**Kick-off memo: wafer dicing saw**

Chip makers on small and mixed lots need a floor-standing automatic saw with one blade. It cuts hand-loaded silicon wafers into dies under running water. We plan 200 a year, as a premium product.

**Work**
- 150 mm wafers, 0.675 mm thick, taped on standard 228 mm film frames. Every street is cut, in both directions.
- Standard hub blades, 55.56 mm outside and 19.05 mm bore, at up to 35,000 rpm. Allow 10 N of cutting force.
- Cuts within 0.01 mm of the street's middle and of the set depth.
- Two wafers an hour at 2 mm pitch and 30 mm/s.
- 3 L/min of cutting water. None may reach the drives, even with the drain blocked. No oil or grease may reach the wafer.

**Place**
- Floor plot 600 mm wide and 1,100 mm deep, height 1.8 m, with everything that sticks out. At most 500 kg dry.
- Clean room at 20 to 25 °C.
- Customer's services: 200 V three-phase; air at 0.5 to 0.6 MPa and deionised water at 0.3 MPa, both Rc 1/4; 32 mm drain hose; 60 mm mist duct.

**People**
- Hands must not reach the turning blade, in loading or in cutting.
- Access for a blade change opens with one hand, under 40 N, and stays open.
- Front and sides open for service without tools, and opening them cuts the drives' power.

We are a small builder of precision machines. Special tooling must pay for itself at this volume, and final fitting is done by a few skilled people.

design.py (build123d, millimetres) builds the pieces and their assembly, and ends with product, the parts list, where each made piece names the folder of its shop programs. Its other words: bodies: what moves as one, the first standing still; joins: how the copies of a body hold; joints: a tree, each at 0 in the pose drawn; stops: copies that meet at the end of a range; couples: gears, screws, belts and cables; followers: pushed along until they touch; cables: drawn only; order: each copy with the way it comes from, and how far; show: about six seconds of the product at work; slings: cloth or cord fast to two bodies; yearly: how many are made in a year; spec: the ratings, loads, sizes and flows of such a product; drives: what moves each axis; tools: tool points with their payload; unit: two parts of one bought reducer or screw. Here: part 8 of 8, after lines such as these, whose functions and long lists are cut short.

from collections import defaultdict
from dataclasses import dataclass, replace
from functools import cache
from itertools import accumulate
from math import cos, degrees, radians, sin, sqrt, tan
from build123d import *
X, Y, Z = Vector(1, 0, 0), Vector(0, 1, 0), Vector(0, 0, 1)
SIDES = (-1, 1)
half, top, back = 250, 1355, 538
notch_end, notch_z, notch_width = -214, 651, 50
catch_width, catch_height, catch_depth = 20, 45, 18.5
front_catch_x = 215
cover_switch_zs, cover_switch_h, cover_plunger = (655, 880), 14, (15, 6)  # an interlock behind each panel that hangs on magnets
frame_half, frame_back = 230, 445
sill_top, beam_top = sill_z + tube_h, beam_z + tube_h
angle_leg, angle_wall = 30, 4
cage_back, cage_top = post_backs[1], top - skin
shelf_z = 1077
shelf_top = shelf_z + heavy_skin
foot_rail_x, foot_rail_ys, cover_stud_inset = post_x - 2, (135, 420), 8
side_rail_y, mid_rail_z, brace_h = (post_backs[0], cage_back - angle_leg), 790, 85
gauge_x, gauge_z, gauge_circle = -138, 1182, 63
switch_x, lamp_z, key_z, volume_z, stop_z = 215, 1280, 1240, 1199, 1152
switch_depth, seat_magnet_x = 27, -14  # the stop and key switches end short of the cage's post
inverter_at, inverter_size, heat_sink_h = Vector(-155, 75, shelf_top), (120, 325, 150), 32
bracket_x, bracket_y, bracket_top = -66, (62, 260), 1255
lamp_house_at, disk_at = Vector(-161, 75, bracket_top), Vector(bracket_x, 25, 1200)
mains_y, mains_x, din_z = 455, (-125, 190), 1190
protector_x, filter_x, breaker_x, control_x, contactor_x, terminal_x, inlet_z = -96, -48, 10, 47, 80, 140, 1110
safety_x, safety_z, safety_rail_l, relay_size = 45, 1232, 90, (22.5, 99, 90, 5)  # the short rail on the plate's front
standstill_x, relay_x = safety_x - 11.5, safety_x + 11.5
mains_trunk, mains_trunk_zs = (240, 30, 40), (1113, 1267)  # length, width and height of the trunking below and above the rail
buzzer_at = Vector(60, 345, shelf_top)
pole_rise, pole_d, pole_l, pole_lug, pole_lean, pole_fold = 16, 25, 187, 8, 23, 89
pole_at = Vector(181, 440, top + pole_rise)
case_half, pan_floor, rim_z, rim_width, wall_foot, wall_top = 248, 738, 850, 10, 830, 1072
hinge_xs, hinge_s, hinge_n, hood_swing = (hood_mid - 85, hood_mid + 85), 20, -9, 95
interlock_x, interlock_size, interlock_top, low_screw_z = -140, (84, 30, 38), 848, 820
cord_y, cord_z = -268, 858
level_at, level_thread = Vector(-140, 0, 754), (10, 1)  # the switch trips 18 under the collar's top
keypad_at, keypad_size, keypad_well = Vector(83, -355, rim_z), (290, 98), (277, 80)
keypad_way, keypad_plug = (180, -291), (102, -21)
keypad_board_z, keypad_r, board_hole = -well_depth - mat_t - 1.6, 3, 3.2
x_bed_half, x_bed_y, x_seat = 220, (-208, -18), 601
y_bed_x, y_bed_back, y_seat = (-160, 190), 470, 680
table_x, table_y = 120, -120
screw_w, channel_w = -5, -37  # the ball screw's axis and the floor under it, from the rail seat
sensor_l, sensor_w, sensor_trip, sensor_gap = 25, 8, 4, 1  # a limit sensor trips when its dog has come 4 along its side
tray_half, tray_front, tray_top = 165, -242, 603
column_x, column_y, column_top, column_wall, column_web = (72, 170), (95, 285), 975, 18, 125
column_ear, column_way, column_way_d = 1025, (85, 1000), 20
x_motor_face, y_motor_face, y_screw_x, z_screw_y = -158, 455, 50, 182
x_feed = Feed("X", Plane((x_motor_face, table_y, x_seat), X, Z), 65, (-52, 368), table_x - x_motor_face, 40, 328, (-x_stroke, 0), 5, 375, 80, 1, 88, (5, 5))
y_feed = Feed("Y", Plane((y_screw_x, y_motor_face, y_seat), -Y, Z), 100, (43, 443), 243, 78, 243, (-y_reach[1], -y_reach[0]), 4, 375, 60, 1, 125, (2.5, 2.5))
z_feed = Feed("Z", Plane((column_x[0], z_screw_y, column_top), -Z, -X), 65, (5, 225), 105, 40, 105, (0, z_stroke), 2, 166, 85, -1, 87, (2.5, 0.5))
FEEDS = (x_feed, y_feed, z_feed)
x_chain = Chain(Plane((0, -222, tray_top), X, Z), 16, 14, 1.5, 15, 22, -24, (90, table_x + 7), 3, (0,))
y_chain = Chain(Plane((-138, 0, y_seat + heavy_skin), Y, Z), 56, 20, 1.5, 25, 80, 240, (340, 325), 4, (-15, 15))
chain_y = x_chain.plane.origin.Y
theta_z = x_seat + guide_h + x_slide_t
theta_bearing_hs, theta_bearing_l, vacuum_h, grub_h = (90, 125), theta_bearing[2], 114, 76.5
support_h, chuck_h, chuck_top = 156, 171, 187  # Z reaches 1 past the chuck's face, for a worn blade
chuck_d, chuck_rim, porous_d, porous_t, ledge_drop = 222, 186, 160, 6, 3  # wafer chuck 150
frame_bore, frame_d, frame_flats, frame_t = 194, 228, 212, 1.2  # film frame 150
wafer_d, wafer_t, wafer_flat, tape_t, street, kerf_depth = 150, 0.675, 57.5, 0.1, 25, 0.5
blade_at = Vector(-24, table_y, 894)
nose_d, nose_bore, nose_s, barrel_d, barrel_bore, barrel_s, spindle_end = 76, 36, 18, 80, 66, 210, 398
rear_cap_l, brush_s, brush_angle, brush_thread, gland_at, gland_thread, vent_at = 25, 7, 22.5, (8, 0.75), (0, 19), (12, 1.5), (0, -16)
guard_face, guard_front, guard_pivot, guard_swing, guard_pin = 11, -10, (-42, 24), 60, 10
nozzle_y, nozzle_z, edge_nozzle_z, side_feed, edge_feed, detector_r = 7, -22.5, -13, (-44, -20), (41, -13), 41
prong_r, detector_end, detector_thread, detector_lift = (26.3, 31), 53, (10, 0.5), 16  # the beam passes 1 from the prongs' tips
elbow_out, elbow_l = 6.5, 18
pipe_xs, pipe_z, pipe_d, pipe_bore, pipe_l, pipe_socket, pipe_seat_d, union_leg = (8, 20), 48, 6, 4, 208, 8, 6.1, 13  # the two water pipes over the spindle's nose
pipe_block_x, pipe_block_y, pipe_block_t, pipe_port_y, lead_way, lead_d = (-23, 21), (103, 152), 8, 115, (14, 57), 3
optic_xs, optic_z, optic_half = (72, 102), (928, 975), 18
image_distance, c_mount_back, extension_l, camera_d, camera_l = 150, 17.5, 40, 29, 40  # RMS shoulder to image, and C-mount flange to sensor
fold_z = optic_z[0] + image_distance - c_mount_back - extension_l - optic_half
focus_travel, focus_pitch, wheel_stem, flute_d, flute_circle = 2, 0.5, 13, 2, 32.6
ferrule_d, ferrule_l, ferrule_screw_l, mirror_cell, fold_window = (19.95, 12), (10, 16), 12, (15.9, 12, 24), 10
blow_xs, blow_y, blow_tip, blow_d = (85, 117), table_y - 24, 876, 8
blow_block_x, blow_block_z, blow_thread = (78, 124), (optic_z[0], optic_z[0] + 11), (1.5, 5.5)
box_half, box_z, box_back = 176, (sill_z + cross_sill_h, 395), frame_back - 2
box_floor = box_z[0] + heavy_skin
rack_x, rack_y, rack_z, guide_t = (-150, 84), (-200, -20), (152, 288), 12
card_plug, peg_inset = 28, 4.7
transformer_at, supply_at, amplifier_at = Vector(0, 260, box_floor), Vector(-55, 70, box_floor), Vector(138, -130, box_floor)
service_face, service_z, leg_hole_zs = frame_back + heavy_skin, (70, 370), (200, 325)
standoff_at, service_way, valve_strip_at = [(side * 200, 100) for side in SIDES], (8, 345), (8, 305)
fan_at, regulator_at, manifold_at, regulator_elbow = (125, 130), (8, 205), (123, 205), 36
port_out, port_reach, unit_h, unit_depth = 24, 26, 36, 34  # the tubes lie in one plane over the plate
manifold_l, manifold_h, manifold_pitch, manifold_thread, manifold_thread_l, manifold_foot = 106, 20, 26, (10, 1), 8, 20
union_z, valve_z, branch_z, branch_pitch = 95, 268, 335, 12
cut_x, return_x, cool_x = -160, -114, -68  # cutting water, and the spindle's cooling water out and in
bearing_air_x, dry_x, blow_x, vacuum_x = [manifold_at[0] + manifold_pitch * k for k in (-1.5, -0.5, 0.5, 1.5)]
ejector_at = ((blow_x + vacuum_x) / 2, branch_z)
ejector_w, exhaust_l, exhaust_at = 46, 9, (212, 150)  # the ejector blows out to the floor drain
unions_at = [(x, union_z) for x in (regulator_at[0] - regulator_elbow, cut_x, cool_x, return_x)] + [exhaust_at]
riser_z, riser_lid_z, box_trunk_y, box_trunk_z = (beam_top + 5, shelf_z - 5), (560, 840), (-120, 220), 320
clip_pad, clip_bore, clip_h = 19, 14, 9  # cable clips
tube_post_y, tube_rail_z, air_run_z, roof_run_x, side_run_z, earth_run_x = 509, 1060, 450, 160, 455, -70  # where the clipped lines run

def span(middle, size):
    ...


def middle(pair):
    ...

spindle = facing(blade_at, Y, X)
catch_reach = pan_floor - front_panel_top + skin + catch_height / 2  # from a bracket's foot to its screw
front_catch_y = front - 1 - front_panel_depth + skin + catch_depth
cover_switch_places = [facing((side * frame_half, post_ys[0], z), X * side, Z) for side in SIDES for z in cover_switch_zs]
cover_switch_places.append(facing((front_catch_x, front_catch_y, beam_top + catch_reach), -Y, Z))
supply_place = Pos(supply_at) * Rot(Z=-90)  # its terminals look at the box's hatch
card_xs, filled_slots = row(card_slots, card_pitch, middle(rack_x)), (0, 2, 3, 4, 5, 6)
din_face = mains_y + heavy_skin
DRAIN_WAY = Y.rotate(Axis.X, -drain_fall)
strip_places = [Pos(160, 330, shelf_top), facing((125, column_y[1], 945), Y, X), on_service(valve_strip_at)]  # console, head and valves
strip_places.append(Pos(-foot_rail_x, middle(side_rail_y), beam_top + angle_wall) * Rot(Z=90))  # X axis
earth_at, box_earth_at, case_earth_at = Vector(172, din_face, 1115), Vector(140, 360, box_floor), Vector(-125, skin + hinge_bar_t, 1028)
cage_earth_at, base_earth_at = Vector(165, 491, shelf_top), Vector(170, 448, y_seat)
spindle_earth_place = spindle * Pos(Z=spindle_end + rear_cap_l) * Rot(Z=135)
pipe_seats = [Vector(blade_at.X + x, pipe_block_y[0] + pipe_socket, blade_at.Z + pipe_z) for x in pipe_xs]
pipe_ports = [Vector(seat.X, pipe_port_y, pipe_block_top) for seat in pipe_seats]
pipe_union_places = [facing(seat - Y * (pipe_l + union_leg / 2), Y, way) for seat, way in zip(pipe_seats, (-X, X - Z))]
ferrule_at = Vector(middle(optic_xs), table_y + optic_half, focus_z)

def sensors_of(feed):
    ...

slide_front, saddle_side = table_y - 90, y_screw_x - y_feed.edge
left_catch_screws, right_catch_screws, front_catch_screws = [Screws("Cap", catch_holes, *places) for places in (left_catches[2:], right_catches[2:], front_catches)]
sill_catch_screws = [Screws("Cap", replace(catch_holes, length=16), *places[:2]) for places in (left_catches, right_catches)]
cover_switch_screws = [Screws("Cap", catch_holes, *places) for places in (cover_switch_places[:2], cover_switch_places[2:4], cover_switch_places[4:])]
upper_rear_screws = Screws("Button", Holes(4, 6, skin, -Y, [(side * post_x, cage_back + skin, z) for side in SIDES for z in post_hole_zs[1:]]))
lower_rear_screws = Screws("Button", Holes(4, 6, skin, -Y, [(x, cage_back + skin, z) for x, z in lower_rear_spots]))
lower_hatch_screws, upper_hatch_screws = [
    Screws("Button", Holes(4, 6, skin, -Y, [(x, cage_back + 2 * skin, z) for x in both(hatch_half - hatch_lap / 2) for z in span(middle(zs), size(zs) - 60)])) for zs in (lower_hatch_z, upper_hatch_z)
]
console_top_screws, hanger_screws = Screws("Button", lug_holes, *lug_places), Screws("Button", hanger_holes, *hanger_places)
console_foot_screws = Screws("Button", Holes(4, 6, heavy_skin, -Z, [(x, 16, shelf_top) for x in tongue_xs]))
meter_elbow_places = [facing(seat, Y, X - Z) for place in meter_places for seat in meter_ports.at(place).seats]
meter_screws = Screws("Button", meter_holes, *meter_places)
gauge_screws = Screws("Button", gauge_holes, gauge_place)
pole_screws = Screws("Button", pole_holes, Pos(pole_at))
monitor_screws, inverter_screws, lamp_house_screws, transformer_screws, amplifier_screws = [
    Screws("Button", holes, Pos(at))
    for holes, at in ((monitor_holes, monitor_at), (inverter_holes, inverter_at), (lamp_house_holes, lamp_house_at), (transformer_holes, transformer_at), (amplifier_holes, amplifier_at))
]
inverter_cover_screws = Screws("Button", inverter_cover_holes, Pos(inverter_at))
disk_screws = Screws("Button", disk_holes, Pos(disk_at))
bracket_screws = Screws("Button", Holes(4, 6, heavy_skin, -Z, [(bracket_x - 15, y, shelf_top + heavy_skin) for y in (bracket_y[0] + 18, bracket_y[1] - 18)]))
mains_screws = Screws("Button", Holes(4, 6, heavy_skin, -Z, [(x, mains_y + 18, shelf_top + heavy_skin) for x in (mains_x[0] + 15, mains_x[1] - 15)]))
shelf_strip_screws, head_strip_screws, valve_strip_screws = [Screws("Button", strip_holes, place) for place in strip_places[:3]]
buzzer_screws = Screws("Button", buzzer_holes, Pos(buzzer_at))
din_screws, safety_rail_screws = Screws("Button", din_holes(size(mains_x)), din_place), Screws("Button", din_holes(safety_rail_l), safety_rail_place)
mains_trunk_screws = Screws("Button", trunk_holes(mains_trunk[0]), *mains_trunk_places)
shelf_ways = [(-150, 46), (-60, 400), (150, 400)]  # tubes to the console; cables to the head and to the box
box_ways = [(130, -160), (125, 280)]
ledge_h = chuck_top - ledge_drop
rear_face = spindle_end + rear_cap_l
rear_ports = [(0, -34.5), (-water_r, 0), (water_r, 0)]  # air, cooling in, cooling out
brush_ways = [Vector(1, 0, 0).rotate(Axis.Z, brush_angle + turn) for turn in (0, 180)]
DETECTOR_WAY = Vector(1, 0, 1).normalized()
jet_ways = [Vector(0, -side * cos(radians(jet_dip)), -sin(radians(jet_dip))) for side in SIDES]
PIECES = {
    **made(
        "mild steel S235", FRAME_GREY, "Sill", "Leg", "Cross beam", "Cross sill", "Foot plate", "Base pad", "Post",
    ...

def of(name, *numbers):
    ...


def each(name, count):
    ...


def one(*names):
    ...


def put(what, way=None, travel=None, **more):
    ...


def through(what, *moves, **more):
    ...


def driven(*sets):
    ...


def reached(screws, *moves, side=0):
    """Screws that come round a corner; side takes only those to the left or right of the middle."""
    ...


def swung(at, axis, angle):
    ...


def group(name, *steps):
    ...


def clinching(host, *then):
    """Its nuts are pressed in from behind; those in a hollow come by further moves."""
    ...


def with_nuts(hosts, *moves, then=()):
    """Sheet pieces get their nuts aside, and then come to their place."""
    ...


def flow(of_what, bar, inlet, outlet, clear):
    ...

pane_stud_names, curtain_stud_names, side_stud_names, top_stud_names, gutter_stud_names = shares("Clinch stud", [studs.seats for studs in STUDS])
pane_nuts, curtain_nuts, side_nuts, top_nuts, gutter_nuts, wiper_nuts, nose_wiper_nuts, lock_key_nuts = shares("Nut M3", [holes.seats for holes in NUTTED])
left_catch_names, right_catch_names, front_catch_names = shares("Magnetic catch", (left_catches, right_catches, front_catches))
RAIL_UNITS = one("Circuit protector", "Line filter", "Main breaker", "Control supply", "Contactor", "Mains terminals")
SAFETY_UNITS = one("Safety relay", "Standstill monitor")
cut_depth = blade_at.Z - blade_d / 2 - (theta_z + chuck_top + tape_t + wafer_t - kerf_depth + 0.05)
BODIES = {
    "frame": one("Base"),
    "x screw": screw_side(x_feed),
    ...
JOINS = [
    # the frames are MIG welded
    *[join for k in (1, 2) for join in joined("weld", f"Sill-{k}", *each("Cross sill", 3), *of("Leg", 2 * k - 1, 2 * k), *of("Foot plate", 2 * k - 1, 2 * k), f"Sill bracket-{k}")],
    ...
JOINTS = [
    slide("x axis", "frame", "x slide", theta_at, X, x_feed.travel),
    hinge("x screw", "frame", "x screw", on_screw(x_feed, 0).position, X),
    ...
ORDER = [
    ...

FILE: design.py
    # console and shelf
    group(
        "console", put("Console-1"), *clinching("Console-1"), put("Console end-1", -X, 20), put("Console end-2", X, 20), *with_nuts(each("Console lug", 2), Y * 40),
        put(each("Cover seat", 2) + one("Meter bracket"), Y, 40), put(each("Cover magnet", 2), Y, 40),
        put("Screen window-1", Y, 40), put("Drive cover-1", -Y, 20),
        *[put([f"{name}-{k}" for name in ("Flowmeter", "Flowmeter tube", "Needle valve bonnet", "Needle valve knob")], -Y, 50) for k in (1, 2)], *driven(meter_screws), put(of("Tube elbow", 3, 4, 5, 6), Y, 20),
        put(one("Vacuum gauge", "Gauge bezel", "Gauge dial", "Gauge glass"), -Y, 50), *driven(gauge_screws), put("Stop legend ring-1", -Y, 20),
        *[put(one(*unit), -Y, 60) for unit in (("Power lamp", "Power lamp lens"), ("Key switch", "Key switch bezel", "Key"), ("Volume control", "Volume knob"), ("Stop switch", "Stop button"))],
        put(each("Switch nut", 2) + each("Lamp nut", 2), Y, 60),
    ),
    put("@console", -Y, 80), reached(console_top_screws, Y * 60, Z * 60), reached(console_foot_screws, Z * 10, Y * 100, Z * 300),
    put(one("Spindle inverter", "Inverter heat sink"), -X, 160), reached(inverter_screws, -Z * 34, -X * 160),
    put("Inverter cover-1", Y, 40), *driven(inverter_cover_screws),
    group("unit bracket", put("Unit bracket-1"), put("Lamp house-1", Z, 20), put(one("Disk drive", "Disk drive bezel"), X, 20), *driven(lamp_house_screws, disk_screws)),
    through("@unit bracket", X * 20, Y * 40, Z * 300), reached(bracket_screws, Z * 10, Y * 480),
    through(one("Monitor", "Monitor tube"), Y * 40, X * 300), reached(monitor_screws, -Z * 34, -X * 440),
    group(
        "mains", put("Mains plate-1"), *clinching("Mains plate-1"), put("Top-hat rail-1", Y, 20), put("Safety rail-1", -Y, 20), *driven(din_screws, safety_rail_screws),
        put("Earth stud-1", Y, 20), put(RAIL_UNITS, X, 330), put(SAFETY_UNITS, X, 100),
    ),
    put("@mains", Y, 120), *driven(mains_screws), through("Earth stud-4", Z * 8, Y * 80), put(each("Mains trunking", 2), Y, 80), reached(mains_trunk_screws, Y * 80), put(each("Mains trunking lid", 2), Y, 40),
    put(one("Terminal strip", "Buzzer"), Z, 300), reached(shelf_strip_screws, Z * 300), reached(buzzer_screws, Z * 300),
    # hoses and panels
    through("Drain clip-1", -Z * 40, -Y * 80), put("Duct clip-1", Y, 540), put(one("Drain hose", "Mist hose"), in_place="threaded"), put("Drain clip-2", DRAIN_WAY, 60), put("Duct clip-2", Y, 60),
    group("lower rear", put("Lower rear panel-1"), put("Drain outlet-1", DRAIN_WAY, 70), *clinching("Lower rear panel-1"), put(each("Bulkhead union", 5), Y, 30), put(each("Bulkhead nut", 5), -Y, 30)),
    put("@lower rear", DRAIN_WAY, 80), *driven(lower_rear_screws), put("Lower hatch-1", Y, 20), *driven(lower_hatch_screws),
    group("upper rear", put("Upper rear panel-1"), put("Duct outlet-1", Y, 70), *clinching("Upper rear panel-1"), put("Mains inlet-1", Y, 30), put("Bulkhead nut-6", -Y, 30)),
    put("@upper rear", Y, 80), *driven(upper_rear_screws), put("Upper hatch-1", Y, 20), *driven(upper_hatch_screws),
    group("top", put("Top cover-1"), put(top_stud_names, Z, 12), put(one("Signal pole foot", "Signal pole", "Signal lamp"), Z, 20), *driven(pole_screws), put(each("Nut M4", 2), -Z, 20)),
    put("@top", Z, 40), through(top_nuts[:2], -Z * 30, -X * 60), through(top_nuts[2:], -Z * 30, X * 60),
    put(left_catch_names, -X, 30), put(right_catch_names, X, 30), put(front_catch_names, -Y, 30), *driven(left_catch_screws, right_catch_screws, *sill_catch_screws, front_catch_screws),
    put(of("Cover switch", 1, 2), -X, 30), put(of("Cover switch", 3, 4), X, 30), put("Cover switch-5", -Y, 30), *driven(*cover_switch_screws),
    put("Lower left panel-1", -X, 40), put("Upper panel-1", -X, 40), put("Lower right panel-1", X, 40), put("Upper panel-2", X, 40), put("Front panel-1", -Y, 180),
    group("work", put("Dicing tape-1"), put("Film frame-1", Z, 10), put("Wafer-1", Z, 10)),
    through("@work", Z * 3.2, X * 30, Z * 12, X * 240, turn=swung((table_x - frame_flats / 2, table_y, theta_z + ledge_h), -Y, 3.5)),  # its left edge goes in first, under the finger bar
]


# ================================================================ cables and tubes
POWER, SIGNAL, AIR, WATER, EARTH = "black rubber", "#8d9094 plastic", "#2f6fc4 plastic", "#cfe0dc plastic", "#7fae2e plastic"


def via(x, y, z, way, body="frame"):
    return body, Vector(x, y, z), way.normalized()


def reverse(route):
    return [(body, at, -way) for body, at, way in route[::-1]]


def beside(route, shift):
    return [(body, at + shift, way) for body, at, way in route]


def run(radius, *corners, body="frame"):
    """Straight lengths from corner to corner, with a bend of that radius at each."""
    corners = [Vector(corner) for corner in corners]
    ways = [(b - a).normalized() for a, b in zip(corners, corners[1:])]
    route = [(body, corners[0], ways[0])]
    for corner, come, go in zip(corners[1:], ways, ways[1:]):
        reach = radius * tan(radians(come.get_angle(go) / 2))
        route += [(body, corner - come * reach, come), (body, corner + go * reach, go)]
    return [*route, (body, corners[-1], ways[-1])]


def through_chain(chain, v, body):
    """From a drag chain's fixed end to its moving end, at v from its middle."""
    low, r, (fixed, moving) = chain.high / 2, chain.radius, chain.ends
    path = [(fixed, low, -X), (chain.loop, low, -X), (chain.loop - r, low + r, Z), (chain.loop, low + 2 * r, X), (moving, low + 2 * r, X)]
    return [(body if u == moving else "frame", chain.plane.from_local_coords((u, v, w)), chain.plane.x_dir * way.X + Z * way.Z) for u, w, way in path]


def y_chain_run(x, start=590):
    """From that height behind the base into the Y chain, and through it in the lane at x."""
    level = y_chain.plane.origin.Z + y_chain.high / 2
    return [*run(52, (x, lanes_y, start), (x, lanes_y, level), (x, 420, level))[:-1], *through_chain(y_chain, y_chain.plane.origin.X - x, "y slide")]


def up_to_console(shift):
    """In the corner of the left rear post, forward under the shelf, and up through its slot."""
    x = angle_wall - frame_half + clip_h
    return beside(run(60, (x, tube_post_y, 560), (x, tube_post_y, tube_rail_z), (x, 180, tube_rail_z)), shift) + [via(-196 + shift.X, 110, 1036 + shift.Z, X - Y * 2)]


def line(d, finish, *route):
    return {"d": d, "finish": finish, "through": [[body, list(at), list(way)] for body, at, way in route]}


def to_card(slot, level, pin=0):
    """Across the front of the rack, and into one of a card's two plugs, that many pins above its middle."""
    x, z = card_xs[slot] + 6, middle(rack_z) + card_plug * level + 3.5 * pin
    return [via(x + 40, rack_y[0] - 52, z + 45, -X - Z), via(x, rack_y[0] + 1, z, Y)]


def port(x, z, side):
    """In the upper or the lower socket of a unit on the service plate."""
    return via(x, tubes_y, z + side * (port_reach - 4), Z)


def along_beam(x, shift):
    """From above the service plate to the left, through the clips on the rear cross beam."""
    return [via(x, tubes_y, 385, Z), *beside([via(spot, frame_back + clip_h, air_run_z, -X) for spot in (40, -50)], shift)]


def air_to_head(x, shift, lane):
    return [*along_beam(x, shift), via(lane + 16, lanes_y - 10, 497, Z * 2 - X + Y / 3), *y_chain_run(lane)]


def from_union(k, z):
    """In from a bulkhead union, and up to that height."""
    x = unions_at[k][0]
    return run(34, (x, cage_back - 16, union_z), (x, tubes_y, union_z), (x, tubes_y, z))


def valve_lead(x, z, lane):
    """From the top of a coil, along the loom, and into the strip."""
    y, level, end = service_face + 44 + 4.2 * (lane // 2), valve_strip_at[1] + 4.2 * (lane % 2 - 0.5), valve_strip_at[0] + (3 + 4 * lane) * (1 if x > 0 else -1)
    return line(4, SIGNAL, *run(12, (x, y, z + (10 if z < level else -10)), (x, y, level), (end, y, level), (end, service_face + 20, level)))


def meter_port(k, level, out):
    """In the elbow on a flowmeter's lower or upper port."""
    plane = Plane(meter_elbow_places[2 * k + level])
    return "frame", plane.from_local_coords((elbow_l - 3, 0, elbow_out)), plane.x_dir * out


def in_trunking(side, out, start, end, lane=8):
    """From a terminal (x, high) below or above the rail, along the trunking there, to another."""
    y, z = din_face + out, mains_trunk_zs[side > 0] + lane * side
    return run(21, (start[0], y, din_z + side * start[1]), (start[0], y, z), (end[0], y, z), *[(end[0], y, din_z + side * high) for high in end[1:]])


def to_spindle(x, end, reach):
    """From the Y chain's lane at x, in a loop that gives for Z, to the spindle's back."""
    return [via(middle((x, end[1].X)), reach, middle((y_chain.top + y_chain.high / 2, end[1].Z)), Vector(end[1].X - x, 0, end[1].Z - y_chain.top), "y slide"), end]

def to_nozzle(k, feed, body):
    """From a pipe's elbow to the elbow on the guard."""
    plane = Plane(pipe_union_places[k])
    return line(6, WATER, ("z slide", plane.origin + plane.x_dir * (union_leg - 3), plane.x_dir), (body, blade_at + Vector(feed[0], nose_s + elbow_out, feed[1] + elbow_l), -Z))


def spindle_port(k, way):
    return via(blade_at.X + rear_ports[k][0], blade_at.Y + rear_face + 13, blade_at.Z - rear_ports[k][1], way, "z slide")


def rail_top(x, high, way, out=28):
    return via(x, din_face + out, din_z + high, way)


def relay_port(x, side, out, way):
    """A terminal above or below on one of the two safety units."""
    return via(x, mains_y - out, safety_z + side * relay_size[1] / 2, way)


def sensor_lead(feed, end, body="frame"):
    """From the side of a limit sensor, away from the rail."""
    u, v, _ = sensors_of(feed)[end]
    return body, (feed.frame * Pos(u + 8 * SIDES[end], v + feed.side * sensor_w / 2, 6)).position, feed.plane.y_dir * feed.side


def cover_switch_lead(k, way):
    """Out of the front or the rear side of the interlock switch on a post."""
    plane = Plane(cover_switch_places[k])
    return "frame", plane.origin + plane.z_dir * (cover_switch_h / 2) + way * (catch_width / 2), way


def supply_terminal(y, way):
    return "frame", (supply_place * Pos(y, -66, 163)).position, way


def strip(k, x, inward, body="frame"):
    """A terminal on top of one of the strips."""
    plane = Plane(strip_places[k])
    return body, plane.from_local_coords((x, 0, 20)), plane.z_dir * (-1 if inward else 1)


def under_bed(side):
    """Round the end of the X bed, and over the beam."""
    return [via(side * 234, -50, 560, -Z - Y), via(side * 235, -140, 512, -Z), via(side * 197, -160, 485, -X * side), via(side * 155, -160, 468, -X * side)]


def riser(lane):
    """Down the trunking on the right side, in under the base, and through the box's roof."""
    y, (hole_x, hole_y) = middle(side_rail_y) + lane, box_ways[1]
    foot = [via(193, y, 486, -X * 3 - Z), via(hole_x + (8 if lane % 2 else -8), hole_y + lane / 2, box_z[1], -Z)]
    return [via(190, y, 905, X - Z * 2), *[via(218, y, z, -Z) for z in (830, 535)], *foot]


def box_run(lane):
    """Forward in the trunking on the box's right wall."""
    return [via(163, y, box_trunk_z + lane, -Y) for y in (box_trunk_y[1] - 10, box_trunk_y[0] + 10)]


shelf_slot, head_hole, riser_hole = [via(x, y, shelf_z, -Z) for x, y in ((shelf_ways[0][0], 64), *shelf_ways[1:])]
front_hole, rear_hole = [via(x, y, box_z[1], -Z) for x, y in box_ways]
tubes_y, lanes_y = service_face + port_out, 491
power_lane, return_lane, cool_lane, air_lane, *dry_lanes, loom_lane, earth_lane = -159.5, -152.5, -146, -139.5, -134, -129.5, -122.5, -115.5
chain_run = reverse(through_chain(x_chain, 0, "x slide"))
column_hole = via(column_way[0], column_y[0] + column_wall, column_way[1], Y, "y slide")
along_arm, over_column = [via(85, 60, 1000, Y, "y slide"), column_hole], via(125, 305, 1005, Y, "y slide")
coil = [via(-half - 22 + 18 * cos(radians(90 * k)), cord_y + 18 * sin(radians(90 * k)), 835 - 6 * k, Vector(-sin(radians(90 * k)), cos(radians(90 * k)), -0.2)) for k in range(2, 29)]
transformer_top, sensor_y = transformer_at.Z + 190, table_y + sensors_of(x_feed)[0][1]
sensor_xs = [x_motor_face + u + side * sensor_l / 2 for side, (u, _, _) in zip(SIDES, sensors_of(x_feed))]
rail_run_z, side_run_x = beam_top + angle_wall + clip_h, -frame_half - clip_h
over_monitor = [via(switch_x, 47, lamp_z + 18, Z), via(190, 45, 1318, Z - X * 3), via(170, 110, 1320, Y), via(180, 315, 1300, Y - Z)]
to_service_bush = [via(service_way[0] - 4, service_face + 4, service_way[1], -Y), via(60, 330, 360, X - Y * 2)]
return_at, bond_x, box_lug = supply_terminal(30, -X)[1], -140, box_earth_at + Vector(0, 15, 6)

# Supplies
#   Mains, 200 V three-phase 10 A: inlet, terminals, earth-leakage breaker, filter, contactor.
#   24 V 0.6 A from the control supply, which is fed ahead of the contactor, to its coil, by the terminals and the console: the key latches it, and the stop button drops it.
#   The same 24 V, by the console's strip, to the safety relay and the standstill monitor.
#   200 V 7 A from the contactor to the inverter; 200 V 3 A from the contactor through the protector to the transformer.
#   200 V 2 A from the transformer to the servo amplifier; 100 V 5 A from it to the supply, the monitor and the lamp house.
#   24 V 10 A, 12 V 2 A and 5 V 6 A from the supply to the rack; one loom takes these and the RS-485 bus from card to card.
#   The stepper boards' 24 V goes round by the console loom and the safety relay. The supply's return is bonded to the electronics box's earth stud.
#   Earth: from the terminals to a stud each on the mains plate, the cage, the electronics box, the water case, the base and the spindle. The console carries 24 V alone.
# Safety circuit
#   The hood's lock is sprung shut. The controller board feeds its solenoid when the operator asks to open, by the console loom and through the standstill monitor's contact.
#   The monitor reads the spindle motor's own voltage, so the hood stays locked while the blade coasts.
#   The lock's two contacts go by the strip on the left beam to the safety relay. With the hood unlocked, that blocks the gates of the inverter and,
#   by the console loom, of the servo amplifier, and takes the 24 V from the stepper boards. Its fourth contact tells the controller board.
#   The five panels that hang on magnets each hold a switch shut. These lie in series with the stop button: the two on the left by the strip on the left beam,
#   the other three by the console's strip. With a panel off the contactor drops; what is live ahead of it has finger-safe terminals.
# Loads and inputs
#   Spindle motor: inverter, by the Y chain.               X motor and encoder: servo amplifier, X cable.
#   Y motor: stepper board 1, Y cable.                     Z motor and brake: stepper board 2, head loom in the Y chain.
#   Theta motor and home sensor: stepper board 3, through the X chain.
#   Cameras: video card, head loom.                        Monitor: video card, console loom.
#   Left X limit and level switch: controller board, by the strip on the left beam. Water at the level switch shuts both water valves.
#   Five more limit sensors, breakage detector and brushes: controller board, with the cable of their axis.
#   Blade height: the shaft floats on air and the brushes are insulated, so their input is earthed only when the blade touches the chuck's rim.
#   Five valves, fan, pressure, vacuum and flow switches: controller board, valve loom.
#   Key, stop button, lamps, buzzer and its volume, disk drive and the inverter's run and speed lines: console loom.
#   Keypad: processor card, keypad cable.
CABLES = [
    # mains
    line(9, POWER, via(terminal_x, cage_back - 8, inlet_z, -Y), rail_top(terminal_x, -32, Z, 22)),
    line(7, POWER, *in_trunking(1, 28, (terminal_x + 4, 32), (20, 42))),
    line(7, POWER, *in_trunking(-1, 28, (0, 42), (-60, 45))),
    line(7, POWER, *in_trunking(1, 20, (-40, 45), (contactor_x, 39))),
    line(4, POWER, *in_trunking(1, 12, (-60, 45), (control_x - 5, 45), 0)),
    line(4, SIGNAL, *in_trunking(-1, 28, (control_x - 5, 45), (contactor_x + 19, 39))),
    line(8, POWER, *in_trunking(-1, 11, (contactor_x, 39), (-128,)), via(-160, 400, 1135, -Y)),
    line(6, POWER, *in_trunking(-1, 20, (contactor_x - 19, 39), (-100, 37))),
    line(
        7, POWER, *in_trunking(1, 12, (-100, 37), (175,)), via(203, 445, 1262, -Y * 2 - Z), via(170, 415, 1170, -Z * 4 - X),
        *beside([riser_hole], Y * 13), via(185, 370, 985, X - Y * 2 - Z * 2), *riser(27), via(50, transformer_at.Y, transformer_top, -Z),
    ),
    line(7, POWER, via(20, transformer_at.Y, transformer_top, Z), via(90, 150, 325, X - Y * 3), via(120, -20, 320, -Y), via(amplifier_at.X, amplifier_at.Y + 40, box_floor + 160, -Z)),
    line(7, POWER, via(-50, transformer_at.Y, transformer_top, Z), via(-120, 170, 315, -X - Y), via(-156, 110, 272, -Z), supply_terminal(-30, X)),
    line(7, POWER, via(-15, transformer_at.Y, transformer_top, Z), *reverse([*beside([riser_hole], -X * 12), via(186, 356, 985, X - Y * 2 - Z * 2), *riser(18)]), via(110, 288, 1140, -Y)),
    line(6, POWER, via(80, 288, 1140, Y), via(-40, 330, 1240, Z - X), via(lamp_house_at.X, 260, 1285, -Y)),
    line(8, SIGNAL, supply_terminal(20, -X), via(-156, 46, 274, Z), via(-125, -10, 330, X - Y * 2), via(-60, -120, 335, -Y), *to_card(0, -1)),
    *[line(4, SIGNAL, *reverse(to_card(a, -1)[1:]), via(middle((card_xs[a], card_xs[b])) + 6, rack_y[0] - 17, middle(rack_z) - card_plug, X), to_card(b, -1)[1]) for a, b in zip(filled_slots, filled_slots[1:])],
    # earth
    line(4, EARTH, rail_top(terminal_x + 22, -32, -Z, 16), ("frame", earth_at + Vector(0, 5, 15), -Z)),
    line(4, EARTH, rail_top(terminal_x + 12, -32, -Z, 34), ("frame", cage_earth_at + Vector(-13, 0, 6), -Z)),
    line(
        4, EARTH, rail_top(terminal_x + 24, 32, Z), rail_top(186, 56, X), rail_top(208, 10, -Z), via(196, 430, 1125, -Y - Z - X),
        *beside([riser_hole], X * 14 + Y * 6), via(190, 385, 985, X - Y * 2 - Z * 2), *riser(34), ("frame", box_lug, -Z),
    ),
    line(
        4, EARTH, rail_top(terminal_x - 14, -32, -Z, 14), *run(14, (terminal_x - 28, din_face + 6, 1105), (-140, din_face + 6, 1105), (-140, 430, 1105), (-95, 425, 1105)), *beside([head_hole], -X * 14),
        via(earth_run_x, 378, shelf_z - 24, -Y), *run(30, (earth_run_x, 335, shelf_z - clip_h), (earth_run_x, 110, shelf_z - clip_h), (case_earth_at.X, 50, 995)),
        ("frame", case_earth_at + Vector(0, 5, -15), Z),
    ),
    line(
        4, EARTH, rail_top(terminal_x + 14, 32, Z, 12), rail_top(186, 62, X, 14), rail_top(214, 10, -Z, 14), via(200, 424, 1120, -Y - Z - X), *beside([riser_hole], X * 8 + Y * 15), via(190, 470, 1015, X + Y - Z),
        *[via(frame_half - angle_wall - clip_h, tube_post_y, z, -Z) for z in (955, 815)], via(208, 484, 745, -Z), ("frame", base_earth_at + Vector(0, 15, 6), -Z),
    ),
    line(
        4, EARTH, rail_top(terminal_x - 14, -32, -Z, 19), *run(14, (terminal_x - 28, din_face + 6, 1110), (-135, din_face + 6, 1110), (-135, 436, 1110), (-95, 431, 1110)), *beside([head_hole], Y * 16 - X * 6),
        via(-78, 455, 1030, Y - X / 2 - Z / 2), *[via(-104, lanes_y, z, -Z) for z in (970, 900)], *y_chain_run(earth_lane, 790),
        *to_spindle(earth_lane, ("z slide", (spindle_earth_place * Pos(0, 15, 6)).position, -Y), 392),
    ),
    # safety circuit
    line(5, POWER, via(-112, 400, 1160, Y), via(-60, 420, 1150, X), relay_port(standstill_x, -1, 60, Z)),
    line(4, SIGNAL, relay_port(relay_x, 1, 60, Z), via(safety_x, mains_y - 60, safety_z + 64, -X), relay_port(standstill_x, 1, 60, -Z)),
    line(4, SIGNAL, relay_port(relay_x, -1, 30, -Z), via(0, 430, 1140, -X), via(-104, 400, 1176, -Y)),
    line(6, SIGNAL, relay_port(relay_x, -1, 80, -Z), via(110, 350, 1135, X), strip(0, -6, True)),
    line(
        5, POWER, strip(3, 24, False), via(-192, 301, 536, X), via(-160, 301, 475, X * 2 - Z), via(120, 272, 455, X),
        *reverse([*beside([riser_hole], -X * 14 - Y * 10), via(184, 345, 985, X - Y * 2 - Z * 2), *riser(-6)[:4]]), via(100, 395, 1135, -X), relay_port(relay_x, -1, 55, Z),
    ),
    line(4, SIGNAL, via(level_at.X, 16, level_at.Z, Y), via(-186, 70, 690, -Z), via(-195, 200, 560, Y), strip(3, 3, True)),
    *[
        line(4, SIGNAL, cover_switch_lead(k + 1, Y), *[via(side * 220, 100, z, -Z) for z in (810, 715)], *reverse(beside([cover_switch_lead(k, Y)], Z * 8)))
        for k, side in ((0, -1), (2, 1))
    ],
    line(4, SIGNAL, *beside([cover_switch_lead(0, Y)], -Z * 8), via(-228, 150, 600, Y - Z / 2), via(-220, 225, 550, Y * 2 - Z), strip(3, -21, True)),
    line(4, SIGNAL, cover_switch_lead(2, -Y), via(239, -150, 620, -Y), via(222, -255, 585, -Y * 2 - Z), via(front_catch_x, front_catch_y - cover_switch_h / 2, beam_top + catch_reach + catch_height / 2, -Z)),
    line(4, SIGNAL, *beside([cover_switch_lead(3, Y)], Z * 8), via(200, 130, 930, Y + Z / 3 - X / 2), via(178, 260, 960, Y), via(178, 332, 985, Y * 2 + Z), *reverse(beside([riser_hole], X * 10 - Y * 14)), via(176, 358, 1130, -Y), strip(0, 18, True)),
    # motors and sensors
    line(
        7, POWER, via(-130, 400, 1160, Y), via(-95, 428, 1150, X), *beside([head_hole], Y * 8), via(-85, 450, 1030, Y - X / 2 - Z / 2), *[via(-112, lanes_y, z, -Z) for z in (970, 900)],
        *y_chain_run(power_lane, 790), *to_spindle(power_lane, via(blade_at.X, blade_at.Y + rear_face + 19, blade_at.Z - gland_at[1], -Y, "z slide"), 423),
    ),
    line(
        7, POWER, via(-231, table_y, 565, -Z), via(-236, -164, 506, -Z), *beside([*under_bed(-1)[2:], via(60, -160, 440, X)], -Y * 8),
        *beside([front_hole], -X * 12), via(amplifier_at.X, amplifier_at.Y - 45, box_floor + 160, -Z),
    ),
    line(6, SIGNAL, via(amplifier_at.X - 12, amplifier_at.Y - 70, 197, -Y), via(90, -250, 235, Z / 2 - X), *to_card(2, -1)),
    line(
        7, POWER, *run(25, (y_screw_x + 29, lanes_y - 2, y_seat + screw_w), (foot_rail_x, lanes_y - 2, y_seat + screw_w), (foot_rail_x, lanes_y - 2, rail_run_z + 2), (foot_rail_x, 360, rail_run_z + 2)),
        via(185, 328, 486, -X), *riser(-20)[4:], *box_run(-20), *to_card(4, 1),
    ),
    line(7, POWER, via(column_x[0] + 5, z_screw_y + 30, 1030, Y, "y slide"), over_column, via(104, 335, 975, -Z, "y slide"), strip(1, -21, True, "y slide")),
    line(
        8, POWER, *reverse([via(-60, lanes_y, 400, X - Z / 2), via(-16, lanes_y - 4, service_way[1] + 8, X * 2 - Y - Z), *to_service_bush, *box_run(-7), *to_card(5, 1)]),
        *y_chain_run(loom_lane), via(-80, 372, 935, X + Z, "y slide"), via(60, 380, 965, X, "y slide"), strip(1, 21, True, "y slide"),
    ),
    # the leads in the X chain are finely stranded, a tenth of its radius across: one pair for each of the theta motor's phases
    *[
        line(
            x_chain.radius / 10, POWER, via(table_x - lane + 4, table_y - 21, theta_z + 26, -Y, "x slide"), via(table_x + 12 - lane, table_y - 72, theta_z + 24, X - Y, "x slide"),
            via(table_x + 42 - lane, slide_front - 2, theta_z + 14, -Y - Z, "x slide"), *beside(chain_run, Y * lane),
            *beside([via(140, -246, 608, X - Y * 2 - Z), via(152, -256, 585, -Z), via(134, tray_front - 13, 568, -X)], Y * (lane - 4)),
        )
        for lane in (2.5, 5)
    ],
    line(  # the home sensor's own lead has three cores: 24 V, return and signal
        x_chain.radius / 10, SIGNAL, via(table_x, table_y - 62, theta_z + grub_h, -Y, "x slide"), via(table_x + 32, chain_y + 6, theta_z + 30, -Z, "x slide"),
        *chain_run, via(140, -248, 608, X - Y * 2 - Z), via(150, -260, 587, -Z), via(134, tray_front - 18, 572, -X),
    ),
    line(8, POWER, via(111, tray_front - 13, 556, -Z), via(150, -250, 490, -Z), *beside([front_hole], X * 12), *to_card(6, 1)),
    line(
        4, SIGNAL, *run(14, (sensor_xs[0], sensor_y, x_seat + 6), (side_run_x, sensor_y, x_seat + 6), (side_run_x, sensor_y, side_run_z + 3), (side_run_x, 200, side_run_z + 3), (side_run_x, 200, 520)),
        via(-226, 232, 545, X + Y * 2), strip(3, -15, True),
    ),
    line(6, SIGNAL, strip(3, 15, False), via(-192, 292, 532, X), via(-160, 292, 475, X * 2 - Z), via(60, 285, 445, X), *beside([rear_hole], -X * 20), *box_run(20), *to_card(0, 1, 2)),
    line(4, SIGNAL, via(sensor_xs[1], sensor_y, x_seat + 6, X), *under_bed(1), *beside([front_hole], Y * 14), *to_card(0, 1)),
    line(
        4, SIGNAL, sensor_lead(y_feed, 0), via(197, 415, 650, -Z), *run(14, (foot_rail_x - 4, 415, 540), (foot_rail_x - 4, 415, rail_run_z), (foot_rail_x - 4, 360, rail_run_z)),
        via(185, 336, 484, -X), *riser(-28)[4:], *box_run(-28), *to_card(0, 1, -2),
    ),
    line(
        4, SIGNAL, sensor_lead(y_feed, 1), *run(20, (195, 14, 660), (195, 14, rail_run_z), (195, 58, rail_run_z)),
        *[via(foot_rail_x, y, rail_run_z, Y) for y in (95, 205)], via(185, 230, 486, -X), *riser(-33)[4:], *box_run(-33), *to_card(0, 1, -4),
    ),
    *[line(4, SIGNAL, sensor_lead(z_feed, end, "y slide"), via(82, 330, 935, X, "y slide"), strip(1, -15, True, "y slide")) for end in (0, 1)],
    line(
        lead_d, SIGNAL, ("detector", blade_at + DETECTOR_WAY * detector_end, DETECTOR_WAY), via(16, -104, 948, Y - X + Z / 2, "z slide"),
        *[via(blade_at.X + lead_way[0], y, blade_at.Z + lead_way[1], Y, "z slide") for y in (-82, 88)],
        via(10, 112, 985, X + Y + Z, "z slide"), via(30, 200, 1005, Y, "y slide"), via(60, 270, 1005, X + Y, "y slide"), over_column, strip(1, 3, True, "y slide"),
    ),
    *[line(2, SIGNAL, ("z slide", (spindle * Pos(way * 45 + Z * (spindle_end + brush_s))).position, Y), via(blade_at.X + 42 * way.X, 338, 930, Z, "z slide"), via(60, 335, 985, X, "y slide"), strip(1, -9, True, "y slide")) for way in brush_ways],
    # the supply's return to earth closes the brushes' circuit
    line(4, EARTH, *run(14, return_at, (bond_x, return_at.Y, return_at.Z), (bond_x, return_at.Y, box_lug.Z), (bond_x, box_lug.Y, box_lug.Z), box_lug)),
    # the head loom's branches: its sensors to the controller board, and its cameras to the video card
    *[line(4, SIGNAL, box_run(-7)[1], *to_card(slot, 1, pin)) for slot, pin in ((0, -6), (3, -4))],
    # microscope
    *[line(4, POWER, via(x, table_y + optic_half + extension_l + camera_l, fold_z, Y, "microscope"), *beside([*along_arm, via(130, 160, 1001, Y, "y slide"), over_column], X * 3 * side + Z * 4), strip(1, 12 + 3 * side, True, "y slide")) for x, side in zip(optic_xs, SIDES)],
    line(
        7, POWER, via(lamp_house_at.X + 71, 105, bracket_top + 32, X), via(-45, 200, 1285, Y), *beside([head_hole], X * 10), via(60, 390, 1010, X),
        *reverse([via(*(ferrule_at + Y * ferrule_l[1]), Y, "microscope"), *beside([column_hole], -Z * 4), via(128, 200, 995, Y, "y slide")]),
    ),
    # console, keypad and hood
    line(6, POWER, via(switch_x, switch_depth, stop_z, Y), via(switch_x, 47, stop_z + 20, Z), *over_monitor, strip(0, 9, True)),
    line(4, SIGNAL, via(switch_x + 5.5, 22, volume_z, Y), via(switch_x + 5.5, 47, volume_z + 25, Z), *beside(over_monitor, X * 5.5 + Z * 4), strip(0, 12, True)),
    *[
        line(4, POWER, *run(14, (switch_x - 5.5, deep, upper), (switch_x - 5.5, 47, upper), (switch_x - 5.5, 47, lower + 5), (switch_x - 5.5, switch_depth, lower + 5)))
        for deep, upper, lower in ((30, lamp_z, key_z), (switch_depth, key_z - 5, stop_z))
    ],
    line(5, POWER, strip(0, 21, False), via(212, 440, 1140, Y), via(195, 488, 1118, -X), rail_top(terminal_x - 6, -32, Z, 33)),
    line(4, SIGNAL, *in_trunking(1, 20, (terminal_x + 14, 32), (contactor_x + 19, 39), 0)),
    line(4, SIGNAL, via(pole_at.X, pole_at.Y, top + 3, -Z), via(185, 380, 1270, -Y - Z), strip(0, 15, True)),
    *[line(5, SIGNAL, start, strip(0, x, True)) for x, start in ((-3, via(150, 288, 1200, Y)), (-21, via(inverter_at.X + 60, 370, 1160, X)))],
    line(6, SIGNAL, via(bracket_x + 12, 170, disk_at.Z, Y), via(-45, 290, 1195, Y), via(20, 320, 1190, X), strip(0, -15, True)),
    line(4, SIGNAL, via(buzzer_at.X, buzzer_at.Y + 15, shelf_top + 6, Y), via(110, 365, 1120, X + Z), strip(0, -9, True)),
    line(10, SIGNAL, strip(0, 3, False), via(158, 362, 1134, Y), *beside([riser_hole], -Y * 6), via(194, 364, 980, X - Y * 2 - Z * 2), *riser(6), *box_run(7), *to_card(3, 1)),
    # the console loom's branches: to the controller board, the processor card, the stepper boards' supply and the servo amplifier's gates
    *[line(4, SIGNAL, box_run(7)[1], *to_card(*plug)) for plug in ((0, 1, 7), (2, 1, -4), (4, -1))],
    line(4, SIGNAL, box_run(7)[1], via(156, -228, 260, -Z), via(amplifier_at.X + 12, amplifier_at.Y - 70, 197, Y)),
    line(
        6, "#c9b27a plastic", via(*(keypad_at + Vector(*keypad_plug, keypad_board_z - 1)), -Z), via(*keypad_way, pan_floor, -Z),
        via(170, -262, 660, Y - Z), *beside([via(165, -225, 490, -X - Z), front_hole], -Y * 12), *to_card(2, 1),
    ),
    line(
        5, POWER, via(interlock_x - interlock_size[0] / 2, cord_y + 4, 838, -X), via(-half + 12, cord_y, cord_z, -X), via(-half - 4, cord_y, cord_z, -X), via(-half - 24, cord_y + 16, 846, -X * 2 - Z), *coil, via(-half, notch_end - 14, notch_z, X + Y),
        *run(20, (side_run_x, -190, 620), (side_run_x, -190, side_run_z - 2), (side_run_x, 210, side_run_z - 2), (side_run_x, 210, 520)), via(-226, 240, 550, X + Y * 2), strip(3, -6, True),
    ),
    # valve loom
    *[valve_lead(x, valve_z, lane) for xs in ((cool_x, return_x, cut_x), (bearing_air_x, dry_x, blow_x, vacuum_x)) for lane, x in enumerate(xs)],
    valve_lead(*ejector_at, 4),
    line(4, SIGNAL, via(fan_at[0] - 46, service_face + 12, fan_at[1] + 25, -X), *[via(52, service_face + 8, z, Z) for z in (185, 250)], via(44, service_face + 38, 286, Z * 3 + Y - X), strip(2, -24, True)),
    line(8, SIGNAL, strip(2, -5, False), via(service_way[0] + 5, service_face + 40, middle((valve_strip_at[1], service_way[1])), Z), *beside(to_service_bush, X * 8), *box_run(30), *to_card(0, 1, 5)),
    # air: inlet, regulator, manifold; from there by the pressure switch to the spindle, and by three valves to the ejector and the blow nozzles
    line(8, AIR, *from_union(0, regulator_at[1] - 16)),
    line(8, AIR, *[via(x, tubes_y, manifold_at[1], X) for x in (regulator_at[0] + 30, manifold_at[0] - manifold_l / 2 - 8)]),
    *[line(6, AIR, via(x, tubes_y, manifold_at[1] + manifold_h / 2 + 8, Z), port(x, valve_z, -1)) for x in (bearing_air_x, dry_x, blow_x, vacuum_x)],
    *[line(6, finish, port(x, valve_z, 1), port(x, branch_z, -1)) for x, finish in ((dry_x, AIR), (blow_x, AIR), (vacuum_x, AIR), (cut_x, WATER))],
    line(6, AIR, port(bearing_air_x, valve_z, 1), *air_to_head(bearing_air_x, -Z * 3, air_lane), *to_spindle(air_lane, spindle_port(0, -Y), 405)),
    *[
        line(
            4, AIR, port(start, branch_z, 1), *air_to_head(start, Vector(0, 4.2 * side, 1.5), lane),
            via(-90, 364 + 2.5 * side, 950, X + Z * 1.5, "y slide"), via(60, 345 + 2.5 * side, 1020, X * 2 - Y, "y slide"),
            *reverse(
                [
                    via(x, blow_y, blow_block_z[1] + 13, Z, "microscope"), via(122, blow_y - 2 + 2 * side, 978, X + Z, "microscope"),
                    *beside([*[via(130, y, 996, Y, "y slide") for y in (table_y, -20)], *beside(along_arm, X * 6.5 - Z * 2), via(136, 200, 998, Y, "y slide")], Z * 2 * side),
                ],
            ),
        )
        for side, start, lane, x in zip(SIDES, span(dry_x, branch_pitch), dry_lanes, blow_xs)
    ],
    # vacuum: from the ejector over the box and through the X chain to the chuck, and to the gauge
    line(
        4, AIR, port(vacuum_x, branch_z, 1), *run(30, (roof_run_x, tubes_y, 370), (roof_run_x, tubes_y, box_z[1] + clip_h), (roof_run_x, -130, box_z[1] + clip_h)),
        *run(20, (173, chain_y - 3.5, 470), (173, chain_y - 3.5, tray_top + 7), (120, chain_y - 3.5, tray_top + 7))[:-1],
        *reverse(beside(chain_run, -Y * 3.5)), via(178, -190, 690, Z, "x slide"), via(table_x + 56.5, table_y, theta_z + vacuum_h - 16, Z, "x slide"),
    ),
    line(
        4, AIR, port(blow_x, branch_z, 1), *along_beam(blow_x, Z * 4.8), via(-150, 476, 462, Z / 3 - X),
        *up_to_console(Vector(0, -4.6, -4.6)), *reverse(beside([shelf_slot], -X * 10)), via(gauge_x, 40, gauge_z, -Y),
    ),
    # the ejector's exhaust, with the water that it has drawn from the chuck: downhill to a union in the rear panel
    line(8, AIR, *run(30, (ejector_at[0] + ejector_w / 2 + exhaust_l - 4, tubes_y, ejector_at[1]), (exhaust_at[0], tubes_y, ejector_at[1]), (exhaust_at[0], tubes_y, exhaust_at[1]), (exhaust_at[0], cage_back - 16, exhaust_at[1]))),
    # cutting water: valve, branch, flowmeters; then in a loop that gives for Y and Z to the pipes on the spindle, and to the nozzles
    line(8, WATER, *from_union(1, valve_z - port_reach + 4)),
    *[
        line(
            6, WATER, port(x, branch_z, 1), via(x, 486, 430, Z * 4 + Y), *up_to_console(X * 3.2 * side),
            *reverse(beside([shelf_slot], X * (3.5 * side - 22))), meter_port(k, 0, -1),
        )
        for k, (side, x) in enumerate(zip(SIDES, span(cut_x, branch_pitch)))
    ],
    *[
        line(
            6, WATER, meter_port(k, 1, 1), via(-148 + 8 * k, 66, 1130, -Z),
            *beside([via(-148, 64, shelf_z, -Z), via(-116, 84, 945, Y - Z * 1.5), via(-104, 228, 945, Y + Z * 1.5, "z slide"), via(-90, 232, 1010, Z * 2 - Y, "z slide")], X * 8 * k),
            via(-45 + 8 * k, 165 + 6 * k, 1040, X - Y * 1.5, "z slide"), via(*(pipe_ports[k] + Z * 10), -Z, "z slide"),
        )
        for k in (0, 1)
    ],
    to_nozzle(0, side_feed, "guard"),
    to_nozzle(1, edge_feed, "z slide"),
    # cooling water: valve, jacket, flow switch
    *[line(8, WATER, *from_union(k, valve_z - port_reach + 4)) for k in (2, 3)],
    *[
        line(6, WATER, port(x, valve_z, 1), via(x, tubes_y, 370, Z), via(middle((x, lane)), lanes_y - 6, 480, Vector(lane - x, 20, 130)), *y_chain_run(lane), *to_spindle(lane, spindle_port(k, -Y), reach))
        for k, x, lane, reach in ((1, cool_x, cool_lane, 405), (2, return_x, return_lane, 421))
    ],
]


product = {
    "name": "Automatic wafer dicing saw",
    "yearly": 200,
    "pieces": PIECES,
    "bodies": BODIES,
    "joins": JOINS,
    "joints": JOINTS,
    "stops": [
        *[{"joint": "x axis", "at": at, "between": [f"X guide block-{k + 2}", f"Buffer-{k}"]} for k, at in enumerate(x_feed.travel, 1)],
        *[{"joint": "y axis", "at": -at, "between": [f"Y guide block-{k + 2}", f"Buffer-{k + 2}"]} for k, at in enumerate(y_feed.travel, 1)],
        *[{"joint": "z axis", "at": -at, "between": [f"Z guide block-{k}", f"Buffer-{k + 4}"]} for k, at in enumerate(z_feed.travel, 1)],
        *[{"joint": "guard", "at": at, "between": one("Swing guard", "Guard stop pin")} for at in (0, guard_swing)],
        {"joint": "thumbwheel", "at": -360 * focus_travel / focus_pitch, "between": one("Thumbwheel", "Focus bracket")},
        {"joint": "detector", "at": 0, "between": one("Detector nut", "Fixed guard")},
        {"joint": "hood", "at": 0, "between": one("Hood", "Hood seal")},
        {"joint": "hood", "at": hood_swing, "between": one("Hinge arm", "Hinge base")},
    ],
    "couples": [
        *[{"follows": f"{n.lower()} screw", "drive": f"{n.lower()} axis", "ratio": -360 / feed.lead, "between": one(f"{n} ball screw", f"{n} ball nut"), "unit": True} for n, feed in zip("XYZ", FEEDS)],
        {"follows": "theta rotor", "drive": "theta", "ratio": -100, "between": one("Theta motor shaft", "Reducer output"), "unit": True},
        {"follows": "shutter", "drive": "z axis", "ratio": 1, "between": one("Shutter", "Spindle housing")},  # it sits round the spindle's nose, which carries it both ways
    ],
    "followers": [{"joint": "focus", "between": one("Microscope body", "Thumbwheel"), "toward": -1}],
    # The bellows fold and the chains roll on their links; the buffers, and none of these, end the travel
    "slings": [[name, "frame", "x slide"] for name in one("Left bellows", "Right bellows", "Drag chain")] + [["Y drag chain-1", "frame", "y slide"]],

    # Thrust is 2 pi x torque x 0.9 / lead; theta is held to its reducer's rating.
    # Y and Z give this at low speed, and about a fifth of it at their top speed.
    # The inverter's top frequency is locked at 583 Hz, which holds the spindle to 35,000 rpm
    "drives": [
        {"joint": "x axis", "by": one("X motor case", "X motor shaft"), "rated": 720, "peak": 2100, "speed": 300, "brake": False},
        {"joint": "y axis", "by": one("Y motor case", "Y motor shaft"), "rated": 1100, "peak": 1100, "speed": 100, "brake": False},
        {"joint": "z axis", "by": one("Z motor case", "Z motor shaft"), "rated": 2200, "peak": 2200, "speed": 30, "brake": True},
        {"joint": "theta", "by": one("Theta motor case", "Theta motor shaft"), "rated": 5, "peak": 11, "speed": 90, "brake": False},
        {"joint": "spindle", "by": one("Stator winding", "Rotor magnet"), "rated": 0.48, "peak": 0.7, "speed": 210000, "brake": False},
    ],
    "tools": [
        {"on": "Chuck body-1", "at": [table_x, table_y, theta_z + chuck_top], "payload_kg": 2},
        {"on": "Blade flange-1", "at": list(blade_at), "payload_kg": 0.05},
    ],
    "cables": CABLES,
    "order": ORDER,
    "show": [
        {"move": {"signal pole": pole_lean, "key": 90, "hood": hood_swing}, "seconds": 0.8},
        {"move": {"x axis": -60, "y axis": -2 * street, "spindle": 720}, "seconds": 0.6},
        {"move": {"z axis": -cut_depth, "spindle": 1440}, "seconds": 0.4},
        {"move": {"x axis": -220, "spindle": 3600}, "seconds": 1.1, "steady": True},
        {"move": {"z axis": 0, "spindle": 4320}, "seconds": 0.3},
        {"move": {"x axis": -60, "y axis": 2 * street, "theta": 90, "spindle": 5760}, "seconds": 0.8},
        {"move": {"z axis": -cut_depth, "spindle": 6480}, "seconds": 0.4},
        {"move": {"x axis": -220, "spindle": 8640}, "seconds": 1.1, "steady": True},
        {"move": {"z axis": 0, "spindle": 9360}, "seconds": 0.3},
        {"move": {"x axis": 0, "y axis": 0, "theta": 0, "hood": 0, "spindle": 10080}, "seconds": 0.9},
    ],
    "spec": {
        "size": [2 * half, None, None],
        "grams": 430000,
        "volts": 200,
        "watts": 3000,
        "wafer": 150,
        "rpm": 35000,
        "bar": 6,
        "range_c": [20, 25],
        "flows": [
            flow("water", 3, *[(spindle * Pos(x, y, rear_face + 2)).position for x, y in rear_ports[1:]], 2.5),
            flow("water", 3, blade_at + Vector(edge_feed[0], nose_s + 2, edge_feed[1]), blade_at + Vector(29, 0, edge_nozzle_z), 1.4),
            flow("water", 3, blade_at + Vector(side_feed[0], nose_s + 2, side_feed[1]), blade_at + Vector(0, nozzle_y, nozzle_z) + jet_ways[1] * 1.2, 0.7),
            *[flow("water", 3, port - Z * 6, seat - Y * (pipe_l - 2), 3.5) for port, seat in zip(pipe_ports, pipe_seats)],
            flow("air", 0.8, Vector(table_x + 25, table_y, theta_z + chuck_top - porous_t - 0.5), Vector(table_x + 56.5, table_y, theta_z + vacuum_h - 14), 1),  # drawn off by the ejector
        ],
        "mates": [["Porous plate-1", "wafer chuck 150"], ["Film frame-1", "film frame 150"], ["Blade flange-1", "blade spindle"], ["Hub blade-1", "hub blade"], ["Wafer-1", "wafer 150"]],
    },
}
